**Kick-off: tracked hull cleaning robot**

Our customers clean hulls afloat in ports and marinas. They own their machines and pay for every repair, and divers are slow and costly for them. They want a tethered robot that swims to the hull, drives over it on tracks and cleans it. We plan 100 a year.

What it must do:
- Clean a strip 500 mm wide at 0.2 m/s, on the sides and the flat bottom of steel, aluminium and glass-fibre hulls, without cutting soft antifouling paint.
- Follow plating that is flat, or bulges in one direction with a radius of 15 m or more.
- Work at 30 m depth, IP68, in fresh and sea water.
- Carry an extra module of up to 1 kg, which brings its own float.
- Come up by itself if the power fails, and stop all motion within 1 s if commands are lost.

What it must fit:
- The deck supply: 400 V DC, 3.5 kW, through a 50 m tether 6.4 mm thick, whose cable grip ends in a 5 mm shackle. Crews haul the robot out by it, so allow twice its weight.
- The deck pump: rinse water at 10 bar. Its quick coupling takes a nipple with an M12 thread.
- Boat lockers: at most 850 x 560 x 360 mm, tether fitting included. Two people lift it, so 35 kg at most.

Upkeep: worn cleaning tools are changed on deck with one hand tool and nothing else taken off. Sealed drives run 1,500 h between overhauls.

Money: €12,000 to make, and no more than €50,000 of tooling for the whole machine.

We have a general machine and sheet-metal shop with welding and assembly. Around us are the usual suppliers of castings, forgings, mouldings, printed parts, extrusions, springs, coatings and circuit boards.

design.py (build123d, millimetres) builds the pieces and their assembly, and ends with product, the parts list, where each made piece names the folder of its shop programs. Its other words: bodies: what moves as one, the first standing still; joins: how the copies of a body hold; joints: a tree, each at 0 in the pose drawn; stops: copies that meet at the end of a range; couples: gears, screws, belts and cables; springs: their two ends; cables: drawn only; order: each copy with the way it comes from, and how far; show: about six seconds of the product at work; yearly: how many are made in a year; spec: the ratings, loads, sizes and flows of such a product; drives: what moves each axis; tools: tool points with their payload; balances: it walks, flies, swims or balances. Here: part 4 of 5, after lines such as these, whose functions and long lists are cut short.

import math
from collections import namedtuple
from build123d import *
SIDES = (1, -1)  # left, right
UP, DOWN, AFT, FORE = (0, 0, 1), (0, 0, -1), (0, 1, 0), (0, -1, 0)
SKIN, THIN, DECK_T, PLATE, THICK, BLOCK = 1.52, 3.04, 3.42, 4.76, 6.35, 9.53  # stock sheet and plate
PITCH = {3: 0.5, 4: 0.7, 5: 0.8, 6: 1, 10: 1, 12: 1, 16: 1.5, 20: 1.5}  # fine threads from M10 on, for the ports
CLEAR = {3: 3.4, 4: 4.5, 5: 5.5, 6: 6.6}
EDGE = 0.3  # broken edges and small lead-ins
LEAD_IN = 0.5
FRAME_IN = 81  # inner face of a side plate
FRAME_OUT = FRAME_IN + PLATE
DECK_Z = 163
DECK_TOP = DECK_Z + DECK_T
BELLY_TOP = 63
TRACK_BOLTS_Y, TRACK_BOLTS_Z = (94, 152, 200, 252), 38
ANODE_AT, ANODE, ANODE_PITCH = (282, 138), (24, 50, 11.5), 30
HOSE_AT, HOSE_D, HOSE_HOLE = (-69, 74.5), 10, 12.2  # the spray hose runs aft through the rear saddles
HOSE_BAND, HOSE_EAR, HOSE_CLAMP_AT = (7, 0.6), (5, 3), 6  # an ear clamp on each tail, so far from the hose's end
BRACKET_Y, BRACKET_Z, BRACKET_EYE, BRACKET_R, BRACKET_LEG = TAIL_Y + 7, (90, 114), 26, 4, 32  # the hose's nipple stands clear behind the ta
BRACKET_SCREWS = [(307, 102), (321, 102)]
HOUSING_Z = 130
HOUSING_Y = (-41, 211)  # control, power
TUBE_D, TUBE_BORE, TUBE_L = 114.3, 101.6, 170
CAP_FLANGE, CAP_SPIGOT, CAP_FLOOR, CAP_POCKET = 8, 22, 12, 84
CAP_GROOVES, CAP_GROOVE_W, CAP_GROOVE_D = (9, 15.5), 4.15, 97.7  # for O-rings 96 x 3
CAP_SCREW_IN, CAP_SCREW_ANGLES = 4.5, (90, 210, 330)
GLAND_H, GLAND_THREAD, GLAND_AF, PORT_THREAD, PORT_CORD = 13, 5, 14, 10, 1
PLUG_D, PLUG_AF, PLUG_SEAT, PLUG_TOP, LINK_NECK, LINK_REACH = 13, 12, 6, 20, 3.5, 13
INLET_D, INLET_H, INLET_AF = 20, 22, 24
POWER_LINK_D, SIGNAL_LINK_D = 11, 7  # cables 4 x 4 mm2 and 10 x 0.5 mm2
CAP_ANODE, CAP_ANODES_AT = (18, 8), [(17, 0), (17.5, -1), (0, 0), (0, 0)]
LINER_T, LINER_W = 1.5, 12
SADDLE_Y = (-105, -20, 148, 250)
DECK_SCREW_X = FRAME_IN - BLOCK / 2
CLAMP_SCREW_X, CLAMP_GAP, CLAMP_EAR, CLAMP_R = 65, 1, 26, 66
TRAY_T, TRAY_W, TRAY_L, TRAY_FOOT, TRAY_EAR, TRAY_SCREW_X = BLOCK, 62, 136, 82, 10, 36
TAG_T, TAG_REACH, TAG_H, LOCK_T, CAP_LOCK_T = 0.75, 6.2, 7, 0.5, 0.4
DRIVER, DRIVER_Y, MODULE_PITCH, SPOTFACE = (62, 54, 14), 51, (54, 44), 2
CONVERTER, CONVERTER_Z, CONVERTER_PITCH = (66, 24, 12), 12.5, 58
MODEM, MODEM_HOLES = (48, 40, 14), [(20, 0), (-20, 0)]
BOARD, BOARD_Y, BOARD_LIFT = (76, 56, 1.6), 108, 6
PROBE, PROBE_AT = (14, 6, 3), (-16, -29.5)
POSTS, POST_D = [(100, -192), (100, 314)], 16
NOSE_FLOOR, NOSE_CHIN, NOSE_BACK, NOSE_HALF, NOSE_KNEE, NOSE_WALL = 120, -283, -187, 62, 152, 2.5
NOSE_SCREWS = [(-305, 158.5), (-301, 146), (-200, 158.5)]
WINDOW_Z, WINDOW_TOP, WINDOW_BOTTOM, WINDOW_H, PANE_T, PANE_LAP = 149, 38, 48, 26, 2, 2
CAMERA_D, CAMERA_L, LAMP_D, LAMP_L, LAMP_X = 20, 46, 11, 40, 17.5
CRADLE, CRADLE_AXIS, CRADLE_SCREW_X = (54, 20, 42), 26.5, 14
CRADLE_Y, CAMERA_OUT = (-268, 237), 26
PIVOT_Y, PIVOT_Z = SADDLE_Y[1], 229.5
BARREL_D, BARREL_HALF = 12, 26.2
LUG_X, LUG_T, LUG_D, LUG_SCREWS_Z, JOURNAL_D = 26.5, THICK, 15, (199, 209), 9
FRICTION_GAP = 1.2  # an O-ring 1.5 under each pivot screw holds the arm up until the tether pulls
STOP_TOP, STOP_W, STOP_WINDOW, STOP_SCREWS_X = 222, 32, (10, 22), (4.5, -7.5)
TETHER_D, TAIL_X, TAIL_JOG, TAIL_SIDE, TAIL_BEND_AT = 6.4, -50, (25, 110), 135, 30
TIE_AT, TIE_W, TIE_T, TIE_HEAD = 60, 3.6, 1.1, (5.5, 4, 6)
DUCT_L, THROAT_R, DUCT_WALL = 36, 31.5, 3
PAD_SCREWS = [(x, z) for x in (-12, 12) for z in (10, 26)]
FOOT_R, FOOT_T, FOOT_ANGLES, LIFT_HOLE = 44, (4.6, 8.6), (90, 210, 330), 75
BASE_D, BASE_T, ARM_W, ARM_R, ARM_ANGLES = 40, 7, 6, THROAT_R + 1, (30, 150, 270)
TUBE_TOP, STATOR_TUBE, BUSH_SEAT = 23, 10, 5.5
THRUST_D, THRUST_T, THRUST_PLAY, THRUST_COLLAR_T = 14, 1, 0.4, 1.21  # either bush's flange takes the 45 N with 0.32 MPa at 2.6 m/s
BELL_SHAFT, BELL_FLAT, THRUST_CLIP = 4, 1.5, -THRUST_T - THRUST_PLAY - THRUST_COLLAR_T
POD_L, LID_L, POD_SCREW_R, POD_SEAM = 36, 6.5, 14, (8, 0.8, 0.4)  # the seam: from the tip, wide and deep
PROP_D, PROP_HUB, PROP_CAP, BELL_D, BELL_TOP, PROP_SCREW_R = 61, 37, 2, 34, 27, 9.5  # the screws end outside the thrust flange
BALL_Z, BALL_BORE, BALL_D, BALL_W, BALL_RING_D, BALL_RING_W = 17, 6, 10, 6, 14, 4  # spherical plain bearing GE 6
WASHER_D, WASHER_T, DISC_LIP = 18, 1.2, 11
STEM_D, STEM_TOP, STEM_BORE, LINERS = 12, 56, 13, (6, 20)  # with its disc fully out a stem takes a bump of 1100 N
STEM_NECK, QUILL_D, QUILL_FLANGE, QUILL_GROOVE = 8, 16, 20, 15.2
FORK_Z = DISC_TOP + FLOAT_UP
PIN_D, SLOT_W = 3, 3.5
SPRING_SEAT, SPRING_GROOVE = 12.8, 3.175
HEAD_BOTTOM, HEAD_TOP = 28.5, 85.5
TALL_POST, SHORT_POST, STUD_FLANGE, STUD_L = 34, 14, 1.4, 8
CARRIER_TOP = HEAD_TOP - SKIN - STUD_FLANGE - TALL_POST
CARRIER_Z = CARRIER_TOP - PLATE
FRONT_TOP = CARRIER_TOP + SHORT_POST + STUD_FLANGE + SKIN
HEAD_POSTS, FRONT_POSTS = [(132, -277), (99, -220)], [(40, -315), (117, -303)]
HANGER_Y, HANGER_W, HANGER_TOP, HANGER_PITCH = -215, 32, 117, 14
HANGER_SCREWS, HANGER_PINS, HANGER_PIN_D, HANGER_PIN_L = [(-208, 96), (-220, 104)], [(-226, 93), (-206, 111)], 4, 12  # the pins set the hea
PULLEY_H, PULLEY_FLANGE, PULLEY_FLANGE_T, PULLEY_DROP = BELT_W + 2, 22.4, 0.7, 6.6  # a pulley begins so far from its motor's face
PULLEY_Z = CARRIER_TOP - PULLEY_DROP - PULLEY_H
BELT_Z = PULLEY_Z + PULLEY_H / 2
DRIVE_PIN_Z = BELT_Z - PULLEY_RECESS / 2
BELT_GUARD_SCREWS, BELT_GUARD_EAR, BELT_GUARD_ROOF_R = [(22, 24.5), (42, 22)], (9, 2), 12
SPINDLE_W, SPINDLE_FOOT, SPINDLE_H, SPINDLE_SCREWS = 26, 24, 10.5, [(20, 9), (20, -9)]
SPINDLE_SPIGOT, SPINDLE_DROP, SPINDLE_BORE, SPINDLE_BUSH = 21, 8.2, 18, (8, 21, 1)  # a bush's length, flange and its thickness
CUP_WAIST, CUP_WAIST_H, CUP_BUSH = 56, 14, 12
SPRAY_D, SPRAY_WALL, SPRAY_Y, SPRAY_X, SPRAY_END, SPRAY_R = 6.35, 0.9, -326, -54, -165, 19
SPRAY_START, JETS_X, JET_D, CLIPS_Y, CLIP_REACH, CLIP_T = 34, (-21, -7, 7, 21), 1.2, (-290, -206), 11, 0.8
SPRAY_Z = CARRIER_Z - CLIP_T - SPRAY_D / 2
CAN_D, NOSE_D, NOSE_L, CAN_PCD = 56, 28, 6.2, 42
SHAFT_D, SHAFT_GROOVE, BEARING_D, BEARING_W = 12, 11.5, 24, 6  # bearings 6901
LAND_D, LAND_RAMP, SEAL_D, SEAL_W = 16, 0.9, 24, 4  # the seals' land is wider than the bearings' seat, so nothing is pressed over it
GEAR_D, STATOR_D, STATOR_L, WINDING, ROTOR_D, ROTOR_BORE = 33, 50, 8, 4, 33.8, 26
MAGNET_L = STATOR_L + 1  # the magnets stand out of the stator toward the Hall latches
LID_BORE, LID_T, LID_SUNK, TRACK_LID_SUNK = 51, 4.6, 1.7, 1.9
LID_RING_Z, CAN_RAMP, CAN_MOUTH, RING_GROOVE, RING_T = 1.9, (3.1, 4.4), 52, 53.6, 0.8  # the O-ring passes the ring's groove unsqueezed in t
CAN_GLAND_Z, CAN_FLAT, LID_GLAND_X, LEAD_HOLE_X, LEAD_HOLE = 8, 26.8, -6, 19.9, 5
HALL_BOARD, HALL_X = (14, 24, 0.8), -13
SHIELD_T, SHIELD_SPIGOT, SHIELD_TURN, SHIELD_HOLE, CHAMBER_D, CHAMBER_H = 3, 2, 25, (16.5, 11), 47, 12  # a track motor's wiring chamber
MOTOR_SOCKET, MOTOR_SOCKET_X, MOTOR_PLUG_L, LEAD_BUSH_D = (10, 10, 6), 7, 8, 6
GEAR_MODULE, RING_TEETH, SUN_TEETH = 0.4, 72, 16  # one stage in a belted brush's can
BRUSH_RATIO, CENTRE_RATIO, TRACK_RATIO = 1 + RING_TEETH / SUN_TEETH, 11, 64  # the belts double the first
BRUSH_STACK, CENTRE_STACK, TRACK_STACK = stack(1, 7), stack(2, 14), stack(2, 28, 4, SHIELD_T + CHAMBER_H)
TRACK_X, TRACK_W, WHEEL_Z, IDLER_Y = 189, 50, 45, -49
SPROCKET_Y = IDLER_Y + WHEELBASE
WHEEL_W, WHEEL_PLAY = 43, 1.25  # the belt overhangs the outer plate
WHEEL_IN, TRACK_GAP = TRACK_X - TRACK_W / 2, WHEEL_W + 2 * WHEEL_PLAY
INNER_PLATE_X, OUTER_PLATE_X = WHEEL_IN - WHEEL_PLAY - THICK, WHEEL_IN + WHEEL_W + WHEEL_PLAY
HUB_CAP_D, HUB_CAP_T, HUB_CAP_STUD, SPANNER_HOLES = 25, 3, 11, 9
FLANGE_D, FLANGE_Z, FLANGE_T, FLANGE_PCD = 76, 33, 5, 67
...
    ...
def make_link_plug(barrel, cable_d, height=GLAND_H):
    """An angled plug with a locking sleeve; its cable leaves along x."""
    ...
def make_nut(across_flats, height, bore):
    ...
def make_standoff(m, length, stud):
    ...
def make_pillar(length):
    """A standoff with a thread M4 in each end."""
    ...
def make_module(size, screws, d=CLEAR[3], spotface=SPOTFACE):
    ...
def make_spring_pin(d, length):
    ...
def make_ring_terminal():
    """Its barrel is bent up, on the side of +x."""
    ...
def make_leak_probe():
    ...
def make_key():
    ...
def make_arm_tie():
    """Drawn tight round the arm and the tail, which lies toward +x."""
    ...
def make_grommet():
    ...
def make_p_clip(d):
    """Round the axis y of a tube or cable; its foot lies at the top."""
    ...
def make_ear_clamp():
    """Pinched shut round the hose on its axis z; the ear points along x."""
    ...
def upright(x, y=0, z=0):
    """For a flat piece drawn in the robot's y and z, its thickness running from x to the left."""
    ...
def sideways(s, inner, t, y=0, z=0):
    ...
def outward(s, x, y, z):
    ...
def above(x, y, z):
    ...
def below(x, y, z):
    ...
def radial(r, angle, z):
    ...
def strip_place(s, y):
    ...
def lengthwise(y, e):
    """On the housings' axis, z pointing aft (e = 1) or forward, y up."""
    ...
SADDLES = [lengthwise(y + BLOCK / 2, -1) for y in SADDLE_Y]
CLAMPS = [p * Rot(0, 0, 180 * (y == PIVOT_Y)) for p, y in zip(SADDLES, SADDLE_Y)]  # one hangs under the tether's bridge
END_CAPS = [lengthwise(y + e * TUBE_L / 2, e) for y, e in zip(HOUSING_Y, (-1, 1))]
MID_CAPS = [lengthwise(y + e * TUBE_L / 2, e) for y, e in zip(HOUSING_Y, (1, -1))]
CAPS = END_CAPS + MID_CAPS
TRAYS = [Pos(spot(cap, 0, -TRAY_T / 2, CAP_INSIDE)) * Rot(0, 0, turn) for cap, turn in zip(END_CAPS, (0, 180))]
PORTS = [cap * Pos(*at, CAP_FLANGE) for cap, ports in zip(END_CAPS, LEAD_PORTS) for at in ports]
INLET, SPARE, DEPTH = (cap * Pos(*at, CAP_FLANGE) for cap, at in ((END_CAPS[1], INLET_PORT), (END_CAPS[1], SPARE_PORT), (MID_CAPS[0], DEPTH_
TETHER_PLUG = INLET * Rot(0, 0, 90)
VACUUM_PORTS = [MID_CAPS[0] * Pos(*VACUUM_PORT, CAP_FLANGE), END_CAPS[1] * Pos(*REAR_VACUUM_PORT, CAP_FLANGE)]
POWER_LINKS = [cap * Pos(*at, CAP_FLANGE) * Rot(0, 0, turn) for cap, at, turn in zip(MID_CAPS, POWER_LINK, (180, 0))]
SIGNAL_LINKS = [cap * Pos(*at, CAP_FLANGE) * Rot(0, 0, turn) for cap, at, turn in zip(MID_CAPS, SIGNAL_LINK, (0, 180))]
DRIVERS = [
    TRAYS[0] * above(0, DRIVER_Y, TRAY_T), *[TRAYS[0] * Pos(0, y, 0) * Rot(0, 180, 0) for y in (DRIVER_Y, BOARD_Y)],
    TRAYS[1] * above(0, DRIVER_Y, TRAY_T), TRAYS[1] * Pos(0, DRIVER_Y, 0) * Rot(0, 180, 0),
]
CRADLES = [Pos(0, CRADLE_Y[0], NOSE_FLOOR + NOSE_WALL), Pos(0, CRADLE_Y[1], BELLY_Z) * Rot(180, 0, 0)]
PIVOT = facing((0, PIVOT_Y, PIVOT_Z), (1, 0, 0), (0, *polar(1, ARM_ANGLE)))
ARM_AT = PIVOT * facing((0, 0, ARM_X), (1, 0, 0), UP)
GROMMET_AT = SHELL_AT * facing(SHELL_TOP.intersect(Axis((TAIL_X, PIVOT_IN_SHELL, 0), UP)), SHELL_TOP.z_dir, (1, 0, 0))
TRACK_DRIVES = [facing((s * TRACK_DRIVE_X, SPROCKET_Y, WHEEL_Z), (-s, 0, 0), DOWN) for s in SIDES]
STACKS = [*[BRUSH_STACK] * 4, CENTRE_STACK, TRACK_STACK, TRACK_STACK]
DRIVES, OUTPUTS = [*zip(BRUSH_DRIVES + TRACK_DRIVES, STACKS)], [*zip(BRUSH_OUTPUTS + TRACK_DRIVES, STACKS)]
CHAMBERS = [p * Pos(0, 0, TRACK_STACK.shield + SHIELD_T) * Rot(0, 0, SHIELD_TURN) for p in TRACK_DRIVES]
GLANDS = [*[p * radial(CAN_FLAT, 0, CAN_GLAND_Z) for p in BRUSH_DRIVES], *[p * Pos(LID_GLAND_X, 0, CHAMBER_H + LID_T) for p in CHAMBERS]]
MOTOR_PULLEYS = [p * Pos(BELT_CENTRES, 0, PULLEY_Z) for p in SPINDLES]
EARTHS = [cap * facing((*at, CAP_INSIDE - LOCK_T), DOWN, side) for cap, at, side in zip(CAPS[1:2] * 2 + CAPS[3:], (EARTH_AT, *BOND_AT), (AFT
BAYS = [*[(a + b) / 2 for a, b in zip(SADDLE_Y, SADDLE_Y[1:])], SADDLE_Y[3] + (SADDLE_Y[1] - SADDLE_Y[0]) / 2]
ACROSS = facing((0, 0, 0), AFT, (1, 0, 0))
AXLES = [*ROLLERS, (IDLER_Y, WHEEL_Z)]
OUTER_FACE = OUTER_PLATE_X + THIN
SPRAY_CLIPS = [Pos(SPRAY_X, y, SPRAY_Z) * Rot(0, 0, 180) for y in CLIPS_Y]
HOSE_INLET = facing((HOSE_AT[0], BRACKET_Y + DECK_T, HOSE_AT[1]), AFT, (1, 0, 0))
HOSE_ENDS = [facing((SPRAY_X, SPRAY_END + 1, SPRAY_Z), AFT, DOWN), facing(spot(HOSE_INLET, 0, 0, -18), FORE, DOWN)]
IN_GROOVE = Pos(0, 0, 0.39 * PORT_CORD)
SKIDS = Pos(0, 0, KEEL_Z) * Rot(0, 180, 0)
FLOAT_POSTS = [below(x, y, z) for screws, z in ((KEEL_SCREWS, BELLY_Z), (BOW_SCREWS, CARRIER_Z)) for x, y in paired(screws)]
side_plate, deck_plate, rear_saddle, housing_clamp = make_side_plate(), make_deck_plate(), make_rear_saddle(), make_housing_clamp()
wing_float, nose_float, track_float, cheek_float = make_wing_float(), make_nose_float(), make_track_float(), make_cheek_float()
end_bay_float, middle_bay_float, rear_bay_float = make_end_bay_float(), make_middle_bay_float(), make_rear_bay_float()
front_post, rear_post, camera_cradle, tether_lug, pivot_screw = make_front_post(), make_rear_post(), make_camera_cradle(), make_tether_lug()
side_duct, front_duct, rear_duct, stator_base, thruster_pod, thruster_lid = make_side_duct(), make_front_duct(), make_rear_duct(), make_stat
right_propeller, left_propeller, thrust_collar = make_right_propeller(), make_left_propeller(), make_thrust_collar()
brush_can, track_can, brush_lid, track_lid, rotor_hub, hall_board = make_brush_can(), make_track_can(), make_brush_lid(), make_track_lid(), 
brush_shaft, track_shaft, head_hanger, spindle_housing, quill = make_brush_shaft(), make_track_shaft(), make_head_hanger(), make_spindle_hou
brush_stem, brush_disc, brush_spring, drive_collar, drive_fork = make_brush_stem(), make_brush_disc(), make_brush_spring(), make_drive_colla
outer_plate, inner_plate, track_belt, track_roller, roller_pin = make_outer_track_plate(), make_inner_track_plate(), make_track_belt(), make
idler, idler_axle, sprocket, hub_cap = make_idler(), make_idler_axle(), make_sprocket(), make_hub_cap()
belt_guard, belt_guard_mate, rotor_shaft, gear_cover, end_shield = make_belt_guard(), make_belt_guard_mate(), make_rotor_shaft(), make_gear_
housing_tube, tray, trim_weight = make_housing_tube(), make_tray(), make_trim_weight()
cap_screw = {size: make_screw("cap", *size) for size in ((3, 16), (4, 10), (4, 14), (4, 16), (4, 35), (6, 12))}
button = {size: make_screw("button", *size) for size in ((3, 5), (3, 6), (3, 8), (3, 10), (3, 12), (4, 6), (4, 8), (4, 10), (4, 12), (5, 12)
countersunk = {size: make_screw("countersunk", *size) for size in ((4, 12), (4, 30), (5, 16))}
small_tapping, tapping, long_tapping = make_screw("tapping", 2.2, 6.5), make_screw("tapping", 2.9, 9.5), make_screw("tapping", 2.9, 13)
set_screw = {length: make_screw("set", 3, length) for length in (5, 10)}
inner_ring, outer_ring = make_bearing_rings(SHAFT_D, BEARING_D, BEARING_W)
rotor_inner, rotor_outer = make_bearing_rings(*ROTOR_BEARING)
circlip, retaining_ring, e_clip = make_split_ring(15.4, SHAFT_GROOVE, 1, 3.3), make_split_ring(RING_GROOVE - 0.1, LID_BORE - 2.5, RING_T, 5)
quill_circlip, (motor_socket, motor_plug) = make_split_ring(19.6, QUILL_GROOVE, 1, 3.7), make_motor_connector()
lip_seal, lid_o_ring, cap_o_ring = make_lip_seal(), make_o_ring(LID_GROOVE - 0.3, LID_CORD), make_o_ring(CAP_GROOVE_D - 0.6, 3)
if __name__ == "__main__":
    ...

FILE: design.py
    spring_pin = {size: make_spring_pin(*size) for size in ((PIN_D, 16), (PIN_D, 20), (PIN_D, 30), (HANGER_PIN_D, HANGER_PIN_L))}
    stator, windings, magnet_ring = make_stator(), make_windings(), make_round(ring(ROTOR_D, ROTOR_BORE, MAGNET_L))
    ring_gear, planet_carrier = ({z: make(z) for z in set(STACKS)} for make in (make_ring_gear, make_planet_carrier))
    sun, motor_pulley, brush_pulley, timing_belt = make_round(ring(SUN_D, SUN_BORE, SUN_L, SUN_Z)), make_pulley(1, SHAFT_D), make_pulley(0, COLLAR_D), make_timing_belt()
    bristles, key, belt_cord, (ball, race) = make_bristles(), make_key(), make_belt_cord(), make_ball_joint()
    thruster_stator, magnet_bell, thruster_bush, plate_bush = make_thruster_stator(), make_magnet_bell(), make_bush(BELL_SHAFT, BUSH_SEAT, 4, THRUST_D, THRUST_T), make_bush(SHAFT_D, 14, 3, 20, 1)
    spindle_bush, (lower_liner, upper_liner) = make_bush(QUILL_D, SPINDLE_BORE, *SPINDLE_BUSH), (make_round(ring(STEM_BORE, STEM_D + 0.08, length)) for length in LINERS)
    penetrator, short_penetrator, lead_socket, lead_plug = make_port(GLAND_H, GLAND_THREAD, bore=5), make_port(GLAND_H, LID_T, bore=5), make_port(GLAND_H, PORT_THREAD), make_lead_plug()
    power_socket, signal_socket, plug = make_port(GLAND_H, PORT_THREAD, 16, 22, 16), make_port(GLAND_H, PORT_THREAD, 12, 17, 12), make_port(7, PORT_THREAD)
    power_plug, signal_plug, port_o_ring = make_link_plug(16, POWER_LINK_D), make_link_plug(12, SIGNAL_LINK_D), {m: make_o_ring(m, PORT_CORD) for m in (10, 12, 16)}
    tall_post, short_post, board_standoff, float_standoff = make_pillar(TALL_POST), make_pillar(SHORT_POST), make_standoff(3, BOARD_LIFT, 4.5), make_standoff(4, KEEL_POST, 4.5)
    driver, converter = make_module(DRIVER, DRIVER_HOLES), make_module(CONVERTER, [(s * CONVERTER_PITCH / 2, 0) for s in SIDES])
    liner, p_clip, anode = make_round(ring(TUBE_D + 2 * LINER_T, TUBE_D + 0.06, LINER_W, -LINER_W / 2)), make_p_clip(SPRAY_D), make_module(ANODE, [(0, e * ANODE_PITCH / 2) for e in SIDES], CLEAR[4], 0)
    camera = make_round([(0, -CAMERA_L), (CAMERA_D, -CAMERA_L, 1), (CAMERA_D, 0, 1), (13, 0), (13, -0.8), (0, -0.8)])
    lamp = make_round([(0, -LAMP_L), (LAMP_D, -LAMP_L, 1), (LAMP_D, 0, LEAD_IN), (8, 0), (8, -0.6), (0, -0.6)])
    insert, float_washer, stem_washer = make_round(ring(4, 3, 4, -4)), make_round(ring(16, 4.3, 1)), make_round(ring(WASHER_D, 3.2, WASHER_T))
    friction_ring, leak_probe, lead_sleeve = make_o_ring(JOURNAL_D, 1.5), make_leak_probe(), make_round(ring(*LEAD_SLEEVE))
    earth_tag, earth_washer, cap_washer = make_ring_terminal(), make_round(ring(8, 4.3, LOCK_T, -LOCK_T)), make_round(ring(6, 3.2, CAP_LOCK_T))
    hose_bush, hose_clamp, lead_bush, tail_clip = make_bush(HOSE_D, 12, 10, 15, 1), make_ear_clamp(), make_bush(LEAD_HOLE, LEAD_BUSH_D, SHIELD_T, 7, 0.5), make_p_clip(TETHER_D)
    cap_anode = make_round([(0, -5), (4, -5, EDGE), (4, 0), (CAP_ANODE[0], 0), (*CAP_ANODE, 2), (0, CAP_ANODE[1])])
    weld_stud = make_round([(0, 0), (5.5, 0), (5.5, STUD_FLANGE), (4, STUD_FLANGE), (4, STUD_L, EDGE), (0, STUD_L)])

    assembly = Compound(children=[
        Location((0, 0, BELLY_Z)) * make_belly_plate(),  # Belly plate-1
        *[sideways(s, FRAME_IN, PLATE) * side_plate for s in SIDES],  # Side plate
        SADDLES[0] * make_front_saddle(),  # Front saddle-1
        SADDLES[1] * make_tether_bridge(),  # Tether bridge-1
        *[p * rear_saddle for p in SADDLES[2:]],  # Rear saddle
        *[p * housing_clamp for p in CLAMPS],  # Housing clamp
        *[p * deck_plate for p in (Pos(0, 0, DECK_Z), Pos(0, 0, DECK_TOP) * Rot(0, 180, 0))],  # Deck plate
        *[outward(s, FRAME_OUT, y, z) * button[5, 14] for s in SIDES for y, z in SIDE_SCREWS],  # Frame screw
        *[below(x, y, BELLY_Z) * button[5, 16] for x, y in BELLY_SCREWS],  # Belly screw
        *[p * facing((s * CLAMP_SCREW_X, CLAMP_EAR, BLOCK / 2), AFT) * cap_screw[4, 35] for p in CLAMPS for s in SIDES],  # Clamp screw
        *[above(s * DECK_SCREW_X, y, DECK_TOP) * button[4, 12] for s in SIDES for y in SADDLE_Y],  # Deck screw
        *[outward(s, FRAME_OUT, *ANODE_AT) * anode for s in SIDES],  # Anode

        *[outward(s, FRAME_OUT + ANODE[2], y, z) * cap_screw[4, 16] for s in SIDES for y, z in ANODE_SCREWS],  # Anode screw

        Location((0, 0, BELLY_Z)) * make_belly_float(),  # Belly float-1
        SKIDS * make_belly_skid(),  # Belly skid-1
        *[p * float_standoff for p in FLOAT_POSTS],  # Float standoff
        *[p * Pos(0, 0, KEEL_POST) * float_washer for p in FLOAT_POSTS],  # Float washer
        *[p * Pos(0, 0, KEEL_POST + 1) * button[4, 8] for p in FLOAT_POSTS],  # Float screw
        *[strip_place(s, sum(WING_Y) / 2) * wing_float for s in SIDES],  # Wing float
        *[strip_place(s, y) * end_bay_float for y in BAYS[::3] for s in SIDES],  # End bay float
        *[strip_place(s, BAYS[1]) * middle_bay_float for s in SIDES],  # Middle bay float
        *[strip_place(s, BAYS[2]) * rear_bay_float for s in SIDES],  # Rear bay float
        *[strip_place(s, sum(NOSE_FLOAT_Y) / 2) * nose_float for s in SIDES],  # Nose float
        *[sideways(s, x, TRACK_FLOAT_T) * track_float for s in SIDES for x in (INNER_PLATE_X + THICK, OUTER_PLATE_X - TRACK_FLOAT_T)],  # Track float
        Location((0, 0, CARRIER_TOP)) * make_head_float(),  # Head float-1
        *[Pos(0, 0, CARRIER_TOP + CHEEK_H / 2) * Rot(0, turn, 0) * cheek_float for turn in (0, 180)],  # Cheek float
        Location((0, 0, BOW_Z)) * make_bow_float(),  # Bow float-1
        SKIDS * make_bow_skid(),  # Bow skid-1
        *[above(x, y, BELLY_TOP) * trim_weight for x, y in paired([TRIM_AT])],  # Trim weight
        *[above(x, y, BELLY_TOP + TRIM[2]) * cap_screw[4, 14] for x, y in TRIM_SCREWS],  # Trim screw

        SHELL_AT * make_shell(),  # Shell-1
        SHELL_AT * make_float(),  # Float-1
        *[above(x, y, DECK_TOP) * front_post for x, y in paired(POSTS[:1])],  # Front post
        *[above(x, y, DECK_TOP) * rear_post for x, y in paired(POSTS[1:])],  # Rear post
        *[below(x, y, DECK_Z) * button[5, 16] for x, y in paired(POSTS)],  # Shell screw
        Location() * make_nose_fairing(),  # Nose fairing-1
        WINDOW_AT.offset(-PANE_T).location * make_window(),  # Window-1
        *[outward(s, FRAME_OUT, y, z) * long_tapping for s in SIDES for y, z in NOSE_SCREWS],  # Nose screw
        *[p * camera_cradle for p in CRADLES],  # Camera cradle
        *[p * facing((0, -CAMERA_OUT, CRADLE_AXIS), FORE) * camera for p in CRADLES],  # Camera
        *[p * facing((s * LAMP_X, -CAMERA_OUT, CRADLE_AXIS), FORE) * lamp for p in CRADLES for s in SIDES],  # Lamp
        *[p * above(x, 0, CRADLE[2]) * insert for p in CRADLES for x, _ in CRADLE_SEATS],  # Insert
        *[p * above(0, 0, CRADLE_AXIS + CAMERA_D / 2 + 5) * set_screw[5] for p in CRADLES],  # Camera screw
        *[p * above(s * LAMP_X, 0, CRADLE_AXIS + LAMP_D / 2 + 10) * set_screw[10] for p in CRADLES for s in SIDES],  # Lamp screw
        *[CRADLES[0] * below(s * CRADLE_SCREW_X, 0, -NOSE_WALL) * tapping for s in SIDES],  # Front cradle screw
        *[CRADLES[1] * below(s * CRADLE_SCREW_X, 0, -PLATE) * long_tapping for s in SIDES],  # Rear cradle screw

        *[sideways(s, LUG_X, LUG_T, PIVOT_Y, PIVOT_Z) * tether_lug for s in SIDES],  # Tether lug
        *[outward(s, LUG_X + LUG_T, PIVOT_Y, z) * cap_screw[4, 16] for s in SIDES for z in LUG_SCREWS_Z],  # Lug screw
        Location((0, PIVOT_Y, STOP_Z)) * make_arm_stop(),  # Arm stop-1
        *[above(x, PIVOT_Y, STOP_TOP) * countersunk[5, 16] for x in STOP_SCREWS_X],  # Stop screw
        PIVOT * make_tether_barrel(),  # Tether barrel-1
        *[outward(s, BARREL_HALF, PIVOT_Y, PIVOT_Z) * pivot_screw for s in SIDES],  # Pivot screw
        *[outward(s, LUG_X + LUG_T + FRICTION_GAP / 2, PIVOT_Y, PIVOT_Z) * friction_ring for s in SIDES],  # Friction ring
        ARM_AT * make_tether_socket(),  # Tether socket-1
        ARM_AT * make_tether_arm(),  # Tether arm-1
        ARM_AT * Pos(0, 0, TIE_AT) * Rot(0, 0, TAIL_SIDE) * make_arm_tie(),  # Arm tie-1
        GROMMET_AT * make_grommet(),  # Tail grommet-1
        *[Pos(0, y, TAIL_Z) * Rot(0, 180, 0) * tail_clip for y in SADDLE_Y[2:]],  # Tail clip
        *[above(CLIP_REACH, y, HOUSING_Z + CLAMP_R + 2 * CLIP_T) * button[4, 8] for y in SADDLE_Y[2:]],  # Tail screw

        *[p * side_duct for p in SIDE_THRUSTERS],  # Side duct
        *[p * front_duct for p in LIFT_THRUSTERS[:2]],  # Front duct
        *[p * rear_duct for p in LIFT_THRUSTERS[2:]],  # Rear duct
        *[p * stator_base for p in THRUSTERS],  # Stator base
        *[p * thruster_pod for p in SIDE_THRUSTERS],  # Thruster pod
        *[p * thruster_lid for p in LIDS],  # Thruster lid
        *[p * facing((0, SLEEVE_FROM, LID_CABLE_Z), AFT) * lead_sleeve for p in LIDS[2:]],  # Lead sleeve
        *[p * Pos(0, 0, OUTRUNNER_Z) * thruster_stator for p in THRUSTERS],  # Thruster stator
        *[p * magnet_bell for p in THRUSTERS],  # Magnet bell
        *[p * end * thruster_bush for p in THRUSTERS for end in (above(0, 0, TUBE_TOP), below(0, 0, 0))],  # Thruster bush
        *[p * Pos(0, 0, THRUST_CLIP) * thrust_collar for p in THRUSTERS],  # Thrust collar
        *[p * Pos(0, 0, THRUST_CLIP - 0.62) * Rot(0, 0, 90) * e_clip for p in THRUSTERS],  # Thruster clip
        *[THRUSTERS[k] * right_propeller for k in (0, 3, 4, 7)],  # Right propeller
        *[THRUSTERS[k] * left_propeller for k in (1, 2, 5, 6)],  # Left propeller
        *[p * above(s * PROP_SCREW_R, 0, BELL_TOP + PROP_CAP) * button[3, 5] for p in THRUSTERS for s in SIDES],  # Propeller screw
        *[p * radial(THROAT_R + DUCT_WALL, a, BASE_T / 2) * small_tapping for p in THRUSTERS for a in ARM_ANGLES],  # Arm screw
        *[p * below(s * POD_SCREW_R, 0, -POD_SEAT) * small_tapping for p in THRUSTERS for s in SIDES],  # Pod screw
        *[above(*spot(p, x, 0, z)[:2], DECK_TOP) * tapping for p in SIDE_THRUSTERS for x, z in PAD_SCREWS],  # Pad screw
        *[p * above(*polar(FOOT_R, a), FOOT_Z[0] + FOOT_T[0]) * button[3, 8] for p in LIFT_THRUSTERS[:2] for a in FOOT_ANGLES],  # Front foot screw
        *[p * above(*polar(FOOT_R, a), FOOT_Z[1] + FOOT_T[1]) * button[3, 12] for p in LIFT_THRUSTERS[2:] for a in FOOT_ANGLES],  # Rear foot screw

        *[p * brush_can for p in BRUSH_DRIVES[:4]],  # Brush can
        BRUSH_DRIVES[4] * make_centre_can(),  # Centre can-1
        *[p * track_can for p in TRACK_DRIVES],  # Track can
        *[p * Pos(0, 0, z.lid) * brush_lid for p, z in DRIVES[:5]],  # Brush lid
        *[p * Pos(0, 0, CHAMBER_H) * track_lid for p in CHAMBERS],  # Track lid
        *[p * Pos(0, 0, -SHIELD_T) * end_shield for p in CHAMBERS],  # End shield
        *[p * Pos(*SHIELD_HOLE) * lead_bush for p in CHAMBERS],  # Lead bush
        *[p * Pos(MOTOR_SOCKET_X, SHIELD_HOLE[1]) * motor_socket for p in CHAMBERS],  # Motor socket
        *[p * Pos(MOTOR_SOCKET_X, SHIELD_HOLE[1]) * motor_plug for p in CHAMBERS],  # Motor plug
        *[p * Pos(0, 0, z.lid + LID_RING_Z) * lid_o_ring for p, z in DRIVES],  # Lid O-ring
        *[p * Pos(0, 0, z.lid + LID_T) * retaining_ring for p, z in DRIVES],  # Retaining ring
        *[p * Rot(0, 0, 180) * below(HALL_X, 0, z.stator + STATOR_L + WINDING + HALL_BOARD[2]) * hall_board for p, z in DRIVES],  # Hall board
        *[p * Pos(0, 0, z.stator) * stator for p, z in DRIVES],  # Stator
        *[p * Pos(0, 0, z.stator) * windings for p, z in DRIVES],  # Windings
        *[p * Pos(0, 0, z.stator) * magnet_ring for p, z in DRIVES],  # Magnet ring
        *[p * Pos(0, 0, z.stator) * rotor_hub for p, z in DRIVES],  # Rotor hub
        *[p * Pos(0, 0, z.stator) * rotor_shaft for p, z in DRIVES],  # Rotor shaft
        *[p * Pos(0, 0, z.stator + up) * rotor_inner for p, z in DRIVES for up in ROTOR_BEARINGS_Z],  # Rotor inner ring
        *[p * Pos(0, 0, z.stator + up) * rotor_outer for p, z in DRIVES for up in ROTOR_BEARINGS_Z],  # Rotor outer ring
        *[p * Pos(0, 0, z.gear_top) * gear_cover for p, z in DRIVES],  # Gear cover
        *[p * Pos(0, 0, z.gear) * ring_gear[z] for p, z in DRIVES[:4]],  # Brush ring gear
        *[p * Pos(0, 0, z.gear) * planet_carrier[z] for p, z in OUTPUTS[:4]],  # Brush planet carrier
        *[p * Pos(0, 0, z.stator) * sun for p, z in DRIVES[:4]],  # Brush sun
        BRUSH_DRIVES[4] * Pos(0, 0, CENTRE_STACK.gear) * ring_gear[CENTRE_STACK],  # Centre ring gear-1
        BRUSH_DRIVES[4] * Pos(0, 0, CENTRE_STACK.gear) * planet_carrier[CENTRE_STACK],  # Centre planet carrier-1
        BRUSH_DRIVES[4] * Pos(0, 0, CENTRE_STACK.stator) * sun,  # Centre sun-1
        *[p * Pos(0, 0, z.gear) * ring_gear[z] for p, z in DRIVES[5:]],  # Track ring gear
        *[p * Pos(0, 0, z.gear) * planet_carrier[z] for p, z in DRIVES[5:]],  # Track planet carrier
        *[p * Pos(0, 0, z.stator) * sun for p, z in DRIVES[5:]],  # Track sun
        *[p * brush_shaft for p in BRUSH_OUTPUTS[:4]],  # Brush shaft
        BRUSH_OUTPUTS[4] * make_centre_shaft(),  # Centre shaft-1
        *[p * track_shaft for p in TRACK_DRIVES],  # Track shaft
        *[p * Pos(0, 0, z.seat + k * BEARING_W) * inner_ring for p, z in DRIVES for k in (0, 1)],  # Output inner ring
        *[p * Pos(0, 0, z.seat + k * BEARING_W) * outer_ring for p, z in DRIVES for k in (0, 1)],  # Output outer ring
        *[p * Pos(0, 0, z.gear + 0.1) * circlip for p, z in DRIVES],  # Output circlip
        *[p * below(0, 0, z.seals * SEAL_W - NOSE_L) * lip_seal for p, z in DRIVES],  # Shaft seal
        *[p * below(0, 0, SEAL_W - NOSE_L) * lip_seal for p, _ in DRIVES[4:]],  # Second seal
        *[p * Rot(0, 0, 30) * penetrator for p in GLANDS[:5]],  # Brush penetrator
        *[p * Rot(0, 0, 30) * short_penetrator for p in GLANDS[5:]],  # Track penetrator
        *[p * IN_GROOVE * port_o_ring[10] for p in GLANDS],  # Penetrator O-ring

        Location((0, 0, CARRIER_Z)) * make_brush_carrier(),  # Brush carrier-1
        *[sideways(s, FRAME_IN - BLOCK, BLOCK, HANGER_Y, CARRIER_TOP) * head_hanger for s in SIDES],  # Head hanger
        *[below(x, y, CARRIER_Z) * button[5, 16] for x, y in HANGER_FEET],  # Hanger screw
        *[outward(s, FRAME_OUT - HANGER_PIN_L / 2, y, z) * spring_pin[HANGER_PIN_D, HANGER_PIN_L] for s in SIDES for y, z in HANGER_PINS],  # Hanger pin
        Location((0, 0, HEAD_TOP - SKIN)) * make_head_cover(),  # Head cover-1
        Location((0, 0, FRONT_TOP - SKIN)) * make_front_cover(),  # Front cover-1
        Location((0, 0, HEAD_TOP)) * make_head_rim(),  # Head rim-1
        *[above(x, y, CARRIER_TOP) * tall_post for x, y in paired(HEAD_POSTS)],  # Tall standoff
        *[above(x, y, CARRIER_TOP) * short_post for x, y in paired(FRONT_POSTS)],  # Short standoff
        *[below(x, y, z - SKIN) * weld_stud for at, z in ((FRONT_POSTS, FRONT_TOP), (HEAD_POSTS, HEAD_TOP)) for x, y in paired(at)],  # Cover stud
        *[below(x, y, CARRIER_Z) * button[4, 10] for x, y in paired(FRONT_POSTS + HEAD_POSTS)],  # Cover screw
        BRUSHES[4] * Pos(0, 0, CARRIER_TOP) * make_centre_cup(),  # Centre cup-1
        BRUSHES[4] * below(0, 0, CARRIER_TOP - 3) * make_bush(QUILL_D, SPINDLE_BORE, CUP_BUSH, 24, 1),  # Centre bush-1
        *[below(x, y, CARRIER_Z) * countersunk[4, 12] for x, y in MOTOR_SCREWS[:12]],  # Motor screw
        *[below(x, y, CARRIER_Z) * countersunk[4, 30] for x, y in MOTOR_SCREWS[12:]],  # Centre screw
        *[p * Pos(0, 0, CARRIER_TOP) * spindle_housing for p in SPINDLES],  # Spindle housing
        *[below(x, y, CARRIER_Z) * button[4, 12] for x, y in SPINDLE_SCREWS_AT],  # Spindle screw
        *[p * end * spindle_bush for p in SPINDLES for end in (above(0, 0, CARRIER_TOP + SPINDLE_H), below(0, 0, CARRIER_TOP - SPINDLE_DROP))],  # Spindle bush
        *[p * Pos(0, 0, CARRIER_TOP) * quill for p in SPINDLES],  # Quill
        *[p * Pos(0, 0, CARRIER_TOP + QUILL_CLIP) * quill_circlip for p in SPINDLES],  # Quill circlip
        *[p * Pos(0, 0, FORK_Z) * lower_liner for p in BRUSHES],  # Lower liner
        *[p * Pos(0, 0, DRIVE_PIN_Z + PIN_D) * upper_liner for p in BRUSHES],  # Upper liner
        *[p * motor_pulley for p in MOTOR_PULLEYS],  # Motor pulley
        *[p * Pos(0, 0, PULLEY_Z) * brush_pulley for p in SPINDLES],  # Brush pulley
        *[p * Pos(0, 0, COLLAR_Z) * drive_collar for p in BRUSHES],  # Drive collar
        *[p * Pos(0, 0, FORK_Z) * drive_fork for p in BRUSHES],  # Drive fork
        *[p * Pos(0, 0, BELT_Z) * timing_belt for p in SPINDLES],  # Timing belt
        *[p * Pos(0, 0, CARRIER_Z) * belt_guard for p in SPINDLES],  # Belt guard
        *[p * Pos(0, 0, CARRIER_Z) * belt_guard_mate for p in SPINDLES],  # Belt guard mate
        *[below(x, y, CARRIER_Z - BELT_GUARD_EAR[1]) * button[4, 6] for x, y in GUARD_SCREWS_AT],  # Guard screw
        *[p * Pos(0, 0, DRIVE_PIN_Z) * ACROSS * spring_pin[PIN_D, 30] for p in SPINDLES],  # Drive pin
        BRUSHES[4] * Pos(0, 0, DRIVE_PIN_Z) * ACROSS * spring_pin[PIN_D, 20],  # Centre pin-1
        *[p * Pos(0, 0, PULLEY_H / 2) * ACROSS * spring_pin[PIN_D, 16] for p in MOTOR_PULLEYS],  # Pulley pin
        *[p * brush_stem for p in BRUSHES],  # Brush stem
        *[p * Pos(0, 0, BALL_Z) * ball for p in BRUSHES],  # Brush ball
        *[p * Pos(0, 0, BALL_Z) * race for p in BRUSHES],  # Ball race
        *[p * Pos(0, 0, SPRING_SEAT) * brush_spring for p in BRUSHES],  # Brush spring
        *[p * brush_disc for p in BRUSHES],  # Brush disc
        *[p * bristles for p in BRUSHES],  # Bristles
        *[p * below(0, 0, STEM_END) * stem_washer for p in BRUSHES],  # Disc washer
        *[p * below(0, 0, STEM_END - WASHER_T) * button[3, 6] for p in BRUSHES],  # Disc screw
        Location((0, 0, SPRAY_Z)) * make_spray_bar(),  # Spray bar-1
        facing((SPRAY_START, SPRAY_Y, SPRAY_Z), (1, 0, 0)) * make_round([(SPRAY_D + 0.05, -5), (7.9, -5), (7.9, 1.5, LEAD_IN), (0, 1.5), (0, 0), (SPRAY_D + 0.05, 0)]),  # Spray cap-1
        *[p * p_clip for p in SPRAY_CLIPS],  # Spray clip
        *[below(x, y, CARRIER_Z - 2 * CLIP_T) * button[4, 6] for x, y in CLIP_SCREWS],  # Clip screw
        facing((SPRAY_X, SPRAY_END - 13, SPRAY_Z), AFT) * make_round([(SPRAY_D, 0), (12, 0, 1), (12, 14), (7, 14), (7, 26, 0.6), (4.5, 26), (4.5, 13), (SPRAY_D, 13)]),  # Hose coupling-1
        facing((0, BRACKET_Y, 0), AFT, (1, 0, 0)) * make_hose_bracket(),  # Hose bracket-1
        sideways(1, FRAME_OUT, DECK_T) * make_module_bracket(),  # Module bracket-1
        *[outward(s, FRAME_OUT + DECK_T, y, z) * button[4, 8] for s in SIDES[::-1] for y, z in BRACKET_SCREWS],  # Bracket screw
        HOSE_INLET * make_hexagon(17, 5, [(0, -30), (7, -30, 0.6), (7, -18), (12, -18, LEAD_IN), (12, 22, 1), (0, 22)], 4.5, 52),  # Hose inlet-1
        HOSE_INLET * below(0, 0, -DECK_T) * make_nut(18, 6, 12),  # Hose nut-1
        *[facing((HOSE_AT[0], y - BLOCK / 2, HOSE_AT[1]), FORE) * hose_bush for y in SADDLE_Y[2:]],  # Hose bush
        *[end * Pos(0, 0, HOSE_CLAMP_AT) * hose_clamp for end in HOSE_ENDS],  # Hose clamp

        *[sideways(s, INNER_PLATE_X, THICK) * inner_plate for s in SIDES],  # Inner track plate
        *[sideways(s, OUTER_PLATE_X, THIN) * outer_plate for s in SIDES],  # Outer track plate

        *[upright(s * TRACK_X, IDLER_Y, WHEEL_Z) * track_belt for s in SIDES],  # Track belt
        *[upright(s * TRACK_X, IDLER_Y, WHEEL_Z) * belt_cord for s in SIDES],  # Belt cord
        *[p * Pos(0, 0, TRACK_DRIVE_X - WHEEL_IN - WHEEL_W) * sprocket for p in TRACK_DRIVES],  # Sprocket
        *[p * Pos(SHAFT_D / 2 - KEY_DEEP, 0, KEY_Z) * key for p in TRACK_DRIVES],  # Key
        *[p * Pos(0, 0, TRACK_DRIVE_X - OUTER_PLATE_X) * plate_bush for p in TRACK_DRIVES],  # Plate bush
        *[p * above(x, y, FLANGE_Z + FLANGE_T) * cap_screw[4, 10] for p in TRACK_DRIVES for x, y in FLANGE_SCREWS],  # Flange screw
        *[outward(s, WHEEL_IN, IDLER_Y, WHEEL_Z) * idler for s in SIDES],  # Idler
        *[outward(s, WHEEL_IN + WHEEL_W / 2, IDLER_Y, WHEEL_Z) * idler_axle for s in SIDES],  # Idler axle
        *[outward(s, WHEEL_IN, y, z) * track_roller for s in SIDES for y, z in ROLLERS],  # Track roller
        *[outward(s, WHEEL_IN + WHEEL_W / 2, y, z) * roller_pin for s in SIDES for y, z in ROLLERS],  # Roller pin
        *[outward(-s, -INNER_PLATE_X, y, z) * button[5, 16] for s in SIDES for y, z in AXLES],  # Inner pin screw
        *[outward(s, OUTER_FACE, y, z) * button[5, 12] for s in SIDES for y, z in ROLLERS],  # Outer pin screw
        *[outward(s, x, y, WHEEL_Z) * hub_cap for s in SIDES for x, y in ((OUTER_FACE, IDLER_Y), (TRACK_DRIVE_X - TRACK_SHAFT_END, SPROCKET_Y))],  # Hub cap
        *[outward(-s, PLATE - INNER_PLATE_X, y, TRACK_BOLTS_Z) * cap_screw[6, 12] for s in SIDES for y in TRACK_BOLTS_Y],  # Track bolt

        *[lengthwise(y, 1) * housing_tube for y in HOUSING_Y],  # Housing tube
        *[lengthwise(y, 1) * liner for y in SADDLE_Y],  # Clamp liner
        END_CAPS[0] * make_end_cap(),  # End cap-1
        END_CAPS[1] * make_inlet_cap(),  # Inlet cap-1
        MID_CAPS[0] * make_mid_cap(),  # Mid cap-1
        MID_CAPS[1] * make_converter_cap(),  # Converter cap-1
        *[p * Pos(0, 0, -z - CAP_GROOVE_W / 2) * cap_o_ring for p in CAPS for z in CAP_GROOVES],  # Cap O-ring
        *[p * radial(TUBE_D / 2, a, -CAP_SCREW_IN) * cap_washer for p in CAPS for a in CAP_SCREW_ANGLES],  # Cap washer
        *[p * radial(TUBE_D / 2 + CAP_LOCK_T, a, -CAP_SCREW_IN) * button[3, 10] for p in CAPS for a in CAP_SCREW_ANGLES],  # Cap screw
        *[p * above(*at, CAP_FLANGE) * cap_anode for p, at in zip(CAPS, CAP_ANODES_AT)],  # Cap anode
        *[p * lead_socket for p in PORTS],  # Lead socket
        *[p * lead_plug for p in PORTS],  # Lead plug
        *[p * power_socket for p in POWER_LINKS],  # Power link socket
        *[p * power_plug for p in POWER_LINKS],  # Power link plug
        *[p * signal_socket for p in SIGNAL_LINKS],  # Signal link socket
        *[p * signal_plug for p in SIGNAL_LINKS],  # Signal link plug
        INLET * make_port(INLET_H, PORT_THREAD, 16, INLET_AF, INLET_D, 15, 14),  # Tether connector-1
        TETHER_PLUG * make_link_plug(INLET_D, TETHER_D, INLET_H),  # Tether plug-1
        SPARE * plug,  # Blanking plug-1
        *[p * plug for p in VACUUM_PORTS],  # Vacuum plug
        DEPTH * make_port(9, CAP_FLOOR),  # Depth sensor-1
        *[p * IN_GROOVE * port_o_ring[10] for p in (*PORTS, SPARE, DEPTH, *VACUUM_PORTS)],  # Port O-ring
        *[p * IN_GROOVE * port_o_ring[12] for p in SIGNAL_LINKS],  # Signal O-ring
        *[p * IN_GROOVE * port_o_ring[16] for p in (*POWER_LINKS, INLET)],  # Power O-ring
        *[p * Pos(*PROBE_AT, CAP_INSIDE) * leak_probe for p in MID_CAPS],  # Leak probe
        *[p * tray for p in TRAYS],  # Tray
        *[p * facing((x, TRAY_EAR, TRAY_T / 2), AFT) * cap_screw[4, 16] for p in TRAYS for x, _ in TRAY_SCREWS],  # Tray screw
        *[p * earth_washer for p in EARTHS],  # Earth washer
        *[p * earth_tag for p in EARTHS],  # Earth tag
        *[p * Pos(0, 0, TAG_T) * button[4, 6] for p in EARTHS],  # Earth stud
        TRAYS[0] * Pos(0, BOARD_Y, TRAY_T + BOARD_LIFT) * make_controller_board(),  # Controller board-1
        TRAYS[1] * Pos(0, BOARD_Y, TRAY_T + BOARD_LIFT) * make_power_board(),  # Power board-1
        *[p * above(x, y, TRAY_T) * board_standoff for p in TRAYS for x, y in BOARD_SCREWS],  # Board standoff
        *[p * above(x, y, TRAY_T + BOARD_LIFT + BOARD[2]) * button[3, 6] for p in TRAYS for x, y in BOARD_SCREWS],  # Board screw
        *[p * driver for p in DRIVERS],  # Motor controller
        *[p * above(x, y, DRIVER[2] - SPOTFACE) * cap_screw[3, 16] for p in DRIVERS for x, y in DRIVER_HOLES],  # Controller screw
        TRAYS[1] * below(0, BOARD_Y, 0) * make_module(MODEM, MODEM_HOLES),  # Tether interface-1
        *[TRAYS[1] * below(x, y, SPOTFACE - MODEM[2]) * cap_screw[3, 16] for x, y in MODEM_SCREWS],  # Interface screw
        *[MID_CAPS[1] * below(0, e * CONVERTER_Z, CAP_INSIDE) * converter for e in SIDES],  # Bus converter
        *[MID_CAPS[1] * below(x, y, CAP_INSIDE + SPOTFACE - CONVERTER[2]) * cap_screw[3, 16] for x, y in CONVERTER_SCREWS],  # Converter screw
    ])


# ---------------------------------------------------------------- the product
def copy(name, k):
    return f"{name}-{k + 1}"


def some(name, k, each):
    """The copies of a piece that belong to unit k."""
    return [copy(name, k * each + n) for n in range(each)]


def made(material, finish, *names, **more):
    return {name: {"folder": name.lower().replace(" ", "_"), "material": material, "finish": finish, **more} for name in names}


def bought(what, *names, **more):
    return {name: {"bought": what, **more} for name in names}


def a4(what, *names):
    return bought(what, *names, material="stainless steel 316", finish="stainless steel")


def thread(male, d, start, end, x=0):
    return {"male": male, "d": d, "pitch": PITCH[d], "from": [x, 0, start], "to": [x, 0, end]}


def port(what, *names, m=10, length=PORT_THREAD, grams=12, socket=False):
    return bought(what, *names, material="stainless steel 316", finish="stainless steel", grams=grams, threads=[thread(True, m, 0, -length), *[thread(True, m, PLUG_SEAT, GLAND_H)] * socket])


def cable_plug(what, name, m, grams, height=GLAND_H):
    return bought(what, name, material="rubber CR on stainless steel 316", finish="black plastic", grams=grams, threads=[thread(False, m, PLUG_SEAT, height)])


def standoff(name, m, length, stud, grams):
    return bought(f"male-female hexagon standoff M{m} x {length}", name, material="stainless steel 316", finish="stainless steel", grams=grams, threads=[thread(True, m, 0, -stud), thread(False, m, length, length - min(length - 1, 10))])


def pillar(name, length):
    return bought(f"female-female hexagon standoff M4 x {length}", name, material="stainless steel 316", finish="stainless steel", threads=[thread(False, 4, 0, length)])


ALLOY, SHEET, STAINLESS, ACETAL = "aluminium 6061-T6", "aluminium 5052-H32", "stainless steel 316", "acetal (POM)"
BLACK, DARK = "#1b1d1f plastic", "#2b2c2e plastic"
MOTOR = f"frameless torque motor 50 x 8, bore 26, rotor {MAGNET_L} long, 0.25 N m, 48 V, 5000 rpm"
OUTRUNNER = "flooded brushless outrunner motor 2814, 48 V 300 W, 5000 rpm, epoxy-coated"
BRUSH_GEAR = f"planetary reducer gear set 33 mm, one stage, module {GEAR_MODULE}, {SUN_TEETH} and {RING_TEETH} teeth, {BRUSH_RATIO}:1, hardened, 1.3 N m"
CENTRE_GEAR, TRACK_GEAR = f"planetary reducer gear set 33 mm, two stages, {CENTRE_RATIO}:1, hardened, 2.5 N m", f"planetary reducer gear set 33 mm, three stages, {TRACK_RATIO}:1, hardened, 6 N m"
DISC_BALL = "spherical plain bearing GE 6 UK, 6 x 14 x 6, stainless, PTFE-lined"
pieces = {
    **made(ALLOY, "aluminium", "Deck plate", "Front saddle", "Rear saddle", "Tether bridge", "Housing clamp", "Brush carrier", "Head rim", "Rotor hub", "Gear cover", "End shield", "Spindle housing", "Tray"),
    **made(ALLOY, "#77797b anodised aluminium", "Side plate", "Housing tube", "End cap", "Inlet cap", "Mid cap", "Converter cap"),
    **made(ALLOY, "#3c4044 anodised aluminium", "Outer track plate", "Centre cup", "Head hanger", "Brush can", "Centre can", "Brush lid", "Track can", "Track lid"),
    **made(ALLOY, "#1f2224 anodised aluminium", "Sprocket"),
    **made(STAINLESS, "stainless steel", "Drive fork", "Thrust collar"),
    **made(STAINLESS, "#76777a stainless steel", "Belly plate", "Trim weight"),
    **made(STAINLESS, "blackened steel", "Inner track plate", "Tether arm", "Arm stop"),
    **made(SHEET, "#414343 paint", "Head cover", "Front cover"),
    **made(SHEET, "#77797b anodised aluminium", "Hose bracket", "Module bracket"),
    **made(STAINLESS, "stainless steel", "Tether lug", "Tether socket", "Brush shaft", "Centre shaft", "Track shaft", "Rotor shaft", "Quill", "Drive collar", "Brush stem", "Roller pin", "Idler axle", "Spray bar"),
    **made(STAINLESS, "stainless steel", "Tether barrel", threads=[thread(False, 6, s * BARREL_HALF, s * (BARREL_HALF - 9.5)) for s in SIDES]),
    **made(STAINLESS, "stainless steel", "Pivot screw", threads=[thread(True, 6, -1.6, -PIVOT_STUD)]),
    **made(STAINLESS, "stainless steel", "Hub cap", threads=[thread(True, 5, -1.6, -HUB_CAP_STUD)]),
    **made("stainless steel 304", "stainless steel", "Brush spring"),
    **made("ABS", "#1d1f1f plastic", "Shell", "Front post", "Rear post", "Bow skid", "Belly skid"),
    **made("foam", "#26282a plastic", "Float", "Belly float", "Wing float", "End bay float", "Middle bay float", "Rear bay float", "Nose float", "Track float", "Head float", "Cheek float", "Bow float"),  # rigid closed-cell polyurethane of 150 kg/m3
    **made("PA12", BLACK, "Nose fairing", "Camera cradle", "Front duct", "Rear duct", "Thruster lid", "Belt guard", "Belt guard mate"),
    **made("PA12", DARK, "Side duct", "Stator base", "Thruster pod", "Right propeller", "Left propeller"),
    **made("acrylic", "#3f7a48 clear", "Window"),
    **made(ACETAL, BLACK, "Idler"),
    **made(ACETAL, "#c9c9c2 plastic", "Brush disc", "Track roller"),
    **made("rubber CR", "black rubber", "Track belt"),
    **made("FR4", "green", "Controller board", "Power board", "Hall board"),
    **a4("ISO7380 M5x14", "Frame screw"),
    **a4("ISO7380 M5x16", "Belly screw", "Shell screw", "Hanger screw", "Inner pin screw"),
    **a4("ISO7380 M5x12", "Outer pin screw"),
    **a4("ISO7380 M4x12", "Deck screw", "Spindle screw"),
    **a4("ISO7380 M4x10", "Cover screw"),
    **a4("ISO7380 M4x8", "Float screw", "Bracket screw", "Tail screw"),
    **a4("ISO7380 M4x6", "Clip screw", "Guard screw", "Earth stud"),
    **a4("ISO7380 M3x5", "Propeller screw"),
    **a4("ISO7380 M3x6", "Board screw", "Disc screw"),
    **a4("ISO7380 M3x8", "Front foot screw"),
    **a4("ISO7380 M3x10", "Cap screw"),
    **a4("ISO7380 M3x12", "Rear foot screw"),
    **a4("ISO4762 M6x12", "Track bolt"),
    **a4("ISO4762 M4x35", "Clamp screw"),
    **a4("ISO4762 M4x16", "Anode screw", "Lug screw", "Tray screw"),
    **a4("ISO4762 M4x14", "Trim screw"),
    **a4("ISO4762 M4x10", "Flange screw"),
    **a4("ISO4762 M3x16", "Controller screw", "Interface screw", "Converter screw"),
    **a4("ISO10642 M4x12", "Motor screw"),
    **a4("ISO10642 M4x30", "Centre screw"),
    **a4("ISO10642 M5x16", "Stop screw"),
    **a4("ISO4035 M12x1", "Hose nut"),
    **a4("ISO4026 M3x5", "Camera screw"),
    **a4("ISO4026 M3x10", "Lamp screw"),
    **a4("TAPPING 2.2x6.5", "Arm screw", "Pod screw"),
    **a4("TAPPING 2.9x9.5", "Pad screw", "Front cradle screw"),
    **a4("TAPPING 2.9x13", "Nose screw", "Rear cradle screw"),
    **a4("toothed lock washer DIN 6798 A 4.3", "Earth washer"),
    **a4("toothed lock washer DIN 6798 A 3.2", "Cap washer"),
    **a4("penny washer M4, 16 x 1", "Float washer"),
    **a4("penny washer M3, 18 x 1.2", "Disc washer"),
    **bought("INSERT M3x4", "Insert"),
    **a4("slotted spring pin ISO 8752 3 x 16, stainless", "Pulley pin"),
    **a4("slotted spring pin ISO 8752 3 x 20, stainless", "Centre pin"),
    **a4("slotted spring pin ISO 8752 3 x 30, stainless", "Drive pin"),
    **a4("slotted spring pin ISO 8752 4 x 12, stainless", "Hanger pin"),
    **a4("DIN6799 3.2", "Thruster clip"),
    **a4("parallel key DIN6885 A 4 x 4 x 10", "Key"),
    **a4(DISC_BALL, "Brush ball", "Ball race"),
    **bought("BEARING 6901", "Output inner ring", "Output outer ring"),
    **bought("BEARING 684", "Rotor inner ring", "Rotor outer ring"),
    **bought("shaft circlip DIN 471 12 x 1, stainless", "Output circlip", material=STAINLESS, finish="stainless steel", flexible=True),
    **bought("shaft circlip DIN 471 16 x 1, stainless", "Quill circlip", material=STAINLESS, finish="stainless steel", flexible=True),
    **bought("bore retaining ring 52 x 0.8, stainless", "Retaining ring", material=STAINLESS, finish="stainless steel", flexible=True),
    **bought("rotary shaft seal 16 x 24 x 4, double lip, 5 bar, FKM", "Shaft seal", "Second seal", material="rubber FKM", finish="black rubber"),
    **bought("ORING 49x1.2", "Lid O-ring", material="rubber NBR"),
    **bought("ORING 9x1.5", "Friction ring", material="rubber NBR"),
    **bought("ORING 96x3", "Cap O-ring", material="rubber NBR"),
    **bought("ORING 10x1", "Port O-ring", "Penetrator O-ring", material="rubber NBR"),
    **bought("ORING 12x1", "Signal O-ring", material="rubber NBR"),
    **bought("ORING 16x1", "Power O-ring", material="rubber NBR"),
    **bought("self-adhesive rubber strip 12 x 1.5, 364 long", "Clamp liner", material="rubber EPDM", finish="black rubber"),
    **bought(MOTOR, "Stator", material="laminated silicon steel", finish="steel", grams=39.6),
    **bought(MOTOR, "Windings", material="copper, potted", finish="copper", grams=43),
    **bought(MOTOR, "Magnet ring", material="steel ring with neodymium magnets", finish="nickel", grams=32.5),
    **bought(BRUSH_GEAR, "Brush ring gear", "Brush planet carrier", "Brush sun", material="steel", finish="steel"),
    **bought(CENTRE_GEAR, "Centre ring gear", "Centre planet carrier", "Centre sun", material="steel", finish="steel"),
    **bought(TRACK_GEAR, "Track ring gear", "Track planet carrier", "Track sun", material="steel", finish="steel"),
    **bought(OUTRUNNER, "Thruster stator", material="copper on laminations, epoxy-coated", finish="copper", grams=52),
    **bought(OUTRUNNER, "Magnet bell", material=STAINLESS, finish="stainless steel", grams=50, threads=[thread(False, 3, BELL_TOP, TUBE_TOP + THRUST_T, s * PROP_SCREW_R) for s in SIDES]),
    **bought("water-lubricated flanged bush, bearing-grade PEEK, bore 4, seat 5.5 x 4, thrust flange 14 x 1", "Thruster bush", material="PEEK", finish=BLACK, grams=0.3),
    **bought("water-lubricated flanged bush, bore 12, seat 14 x 3", "Plate bush", material=ACETAL, finish="#d8cf9a plastic"),
    **bought("water-lubricated flanged bush, bore 16, seat 18 x 12", "Centre bush", material=ACETAL, finish="#d8cf9a plastic"),
    **bought("water-lubricated flanged bush, bearing-grade PEEK, bore 16, seat 18 x 8", "Spindle bush", material="PEEK", finish=BLACK),
    **bought("nylon flanged bush, bore 10, seat 12 x 10", "Hose bush", material="PA6", finish=BLACK),
    **bought("nylon flanged bush, bore 5, seat 6 x 3", "Lead bush", material="PA6", finish=BLACK),
    **bought("heat-shrink sleeve for a 4 mm lead, 0.25 thick when shrunk, 44 long", "Lead sleeve", material="PVC", finish=BLACK, grams=0.3),
    **bought("water-lubricated sleeve bush, bore 12, seat 13 x 6", "Lower liner", material=ACETAL, finish="#d8cf9a plastic"),
    **bought("water-lubricated sleeve bush, bore 12, seat 13 x 20", "Upper liner", material=ACETAL, finish="#d8cf9a plastic"),
    **bought("timing pulley AT3, 20 teeth, flanged, 10 mm belt, bore 12, cross-drilled, hard anodised", "Motor pulley", material=ALLOY, finish="aluminium"),
    **bought("timing pulley AT3, 40 teeth, 10 mm belt, bore 20, counterbored 23 x 4, cross-drilled, hard anodised", "Brush pulley", material=ALLOY, finish="aluminium"),
    **bought("timing belt AT3, 10 wide, endless, 201 long, 67 teeth, cast polyurethane with aramid cords", "Timing belt", material="rubber PU", finish="black rubber"),
    **bought("rubberised aramid cord ply, endless, 1000 x 48 x 0.8", "Belt cord", material="aramid fabric", finish="black rubber", grams=48, flexible=True),
    **bought("nylon bristle tufts, stapled, 11 mm trim", "Bristles", material="PA6", finish="#222325 plastic", grams=45),
    **port("potted cable penetrator M10x1, O-ring face, cable to 5 mm", "Brush penetrator", length=GLAND_THREAD, grams=10),
    **port("potted cable penetrator M10x1, short, O-ring face, cable to 5 mm", "Track penetrator", length=LID_T, grams=10),
    **port("underwater bulkhead connector M10x1, keyed, 3 x 12 A and 5 signal contacts, with pigtail", "Lead socket", socket=True),
    **port("underwater bulkhead connector M16x1.5, keyed, 4 x 40 A, 60 V", "Power link socket", m=16, grams=35, socket=True),
    **port("underwater bulkhead connector M12x1, keyed, 10 x 3 A", "Signal link socket", m=12, grams=18, socket=True),
    **bought(
        "wet-mate power inlet M16x1.5 with locking thread, 600 V 10 A, 6 contacts: two poles, earth and a data pair", "Tether connector",
        material=STAINLESS, finish="stainless steel", grams=60, threads=[thread(True, 16, 0, -PORT_THREAD), thread(True, INLET_D, PLUG_SEAT, INLET_H)],
    ),
    **port("blanking plug M10x1, O-ring face", "Blanking plug"),
    **port("vacuum test plug M10x1, O-ring face", "Vacuum plug"),
    **port("depth sensor 0 to 30 bar, I2C 3.3 V, M10x1", "Depth sensor", length=CAP_FLOOR, grams=14),
    **cable_plug("underwater cable connector, keyed, with hexagon locking sleeve M10x1", "Lead plug", 10, 4),
    **cable_plug("angled wet-mate cable connector, 600 V 10 A, 6 contacts, with locking sleeve M20x1.5", "Tether plug", INLET_D, 28, INLET_H),
    **cable_plug("angled underwater cable connector, keyed, 4 x 40 A, with locking sleeve M16x1.5", "Power link plug", 16, 18),
    **cable_plug("angled underwater cable connector, keyed, 10 x 3 A, with locking sleeve M12x1", "Signal link plug", 12, 9),
    **bought("wire-to-wire connector, 8 ways, 2 mm pitch, 3 A, keyed and latching", "Motor socket", "Motor plug", material="PA6", finish="#e8e4d8 plastic"),
    **pillar("Tall standoff", TALL_POST),
    **pillar("Short standoff", SHORT_POST),
    **bought("weld stud M4 x 8, aluminium AlMg3", "Cover stud", material=SHEET, finish="aluminium", threads=[thread(True, 4, STUD_FLANGE, STUD_L)]),
    **standoff("Board standoff", 3, BOARD_LIFT, 4.5, 1),
    **standoff("Float standoff", 4, KEEL_POST, 4.5, 6),
    **bought("bare ring terminal 1.5 mm2, M4, bent 90 degrees", "Earth tag", material="copper", finish="tin"),
    **bought("four-channel brushless motor controller 48 V 4 x 12 A, CAN, Hall inputs", "Motor controller", material="aluminium", finish="#23407a paint", grams=95),
    **bought("isolated bus converter 400 V to 48 V, 1750 W, current-sharing, with input fuse and thermal cut-out", "Bus converter", material="aluminium", finish="#1f5fa8 paint", grams=145),
    **bought("tether interface 12 V 5 W: two-wire modem, CAN bridge and encoder for two cameras", "Tether interface", material="aluminium", finish="#303030 paint", grams=45),
    **bought("underwater camera 1080p, video on a twisted pair, 12 V 2 W, 100 m", "Camera", material="aluminium", finish="#1f2224 anodised aluminium", grams=35),
    **bought("underwater LED lamp 12 V 5 W, dimmable, 100 m", "Lamp", material="aluminium", finish="aluminium", grams=10),
    **bought("leak sensor 3.3 V, self-adhesive", "Leak probe", material="ABS", finish="#d8cf9a plastic", grams=1),
    **bought("zinc anode 50 x 24 x 11.5", "Anode", material="zinc", finish="zinc"),
    **bought("zinc button anode 18 x 8 with stud M4", "Cap anode", material="zinc", finish="zinc", threads=[thread(True, 4, 0, -5)]),
    **bought("P-clip 6.35, stainless", "Spray clip", material=STAINLESS, finish="stainless steel"),
    **bought("P-clip 6.4, nylon", "Tail clip", material="PA6", finish=BLACK),
    **bought("cable tie 3.6 x 140, nylon, 180 N", "Arm tie", material="PA6", finish=BLACK, flexible=True),
    **bought("rubber grommet for a 12 mm hole, 12 x 8, 3 mm panel", "Tail grommet", material="rubber EPDM", finish="black rubber", grams=1),
    **a4("weld-on tube cap 6.35", "Spray cap"),
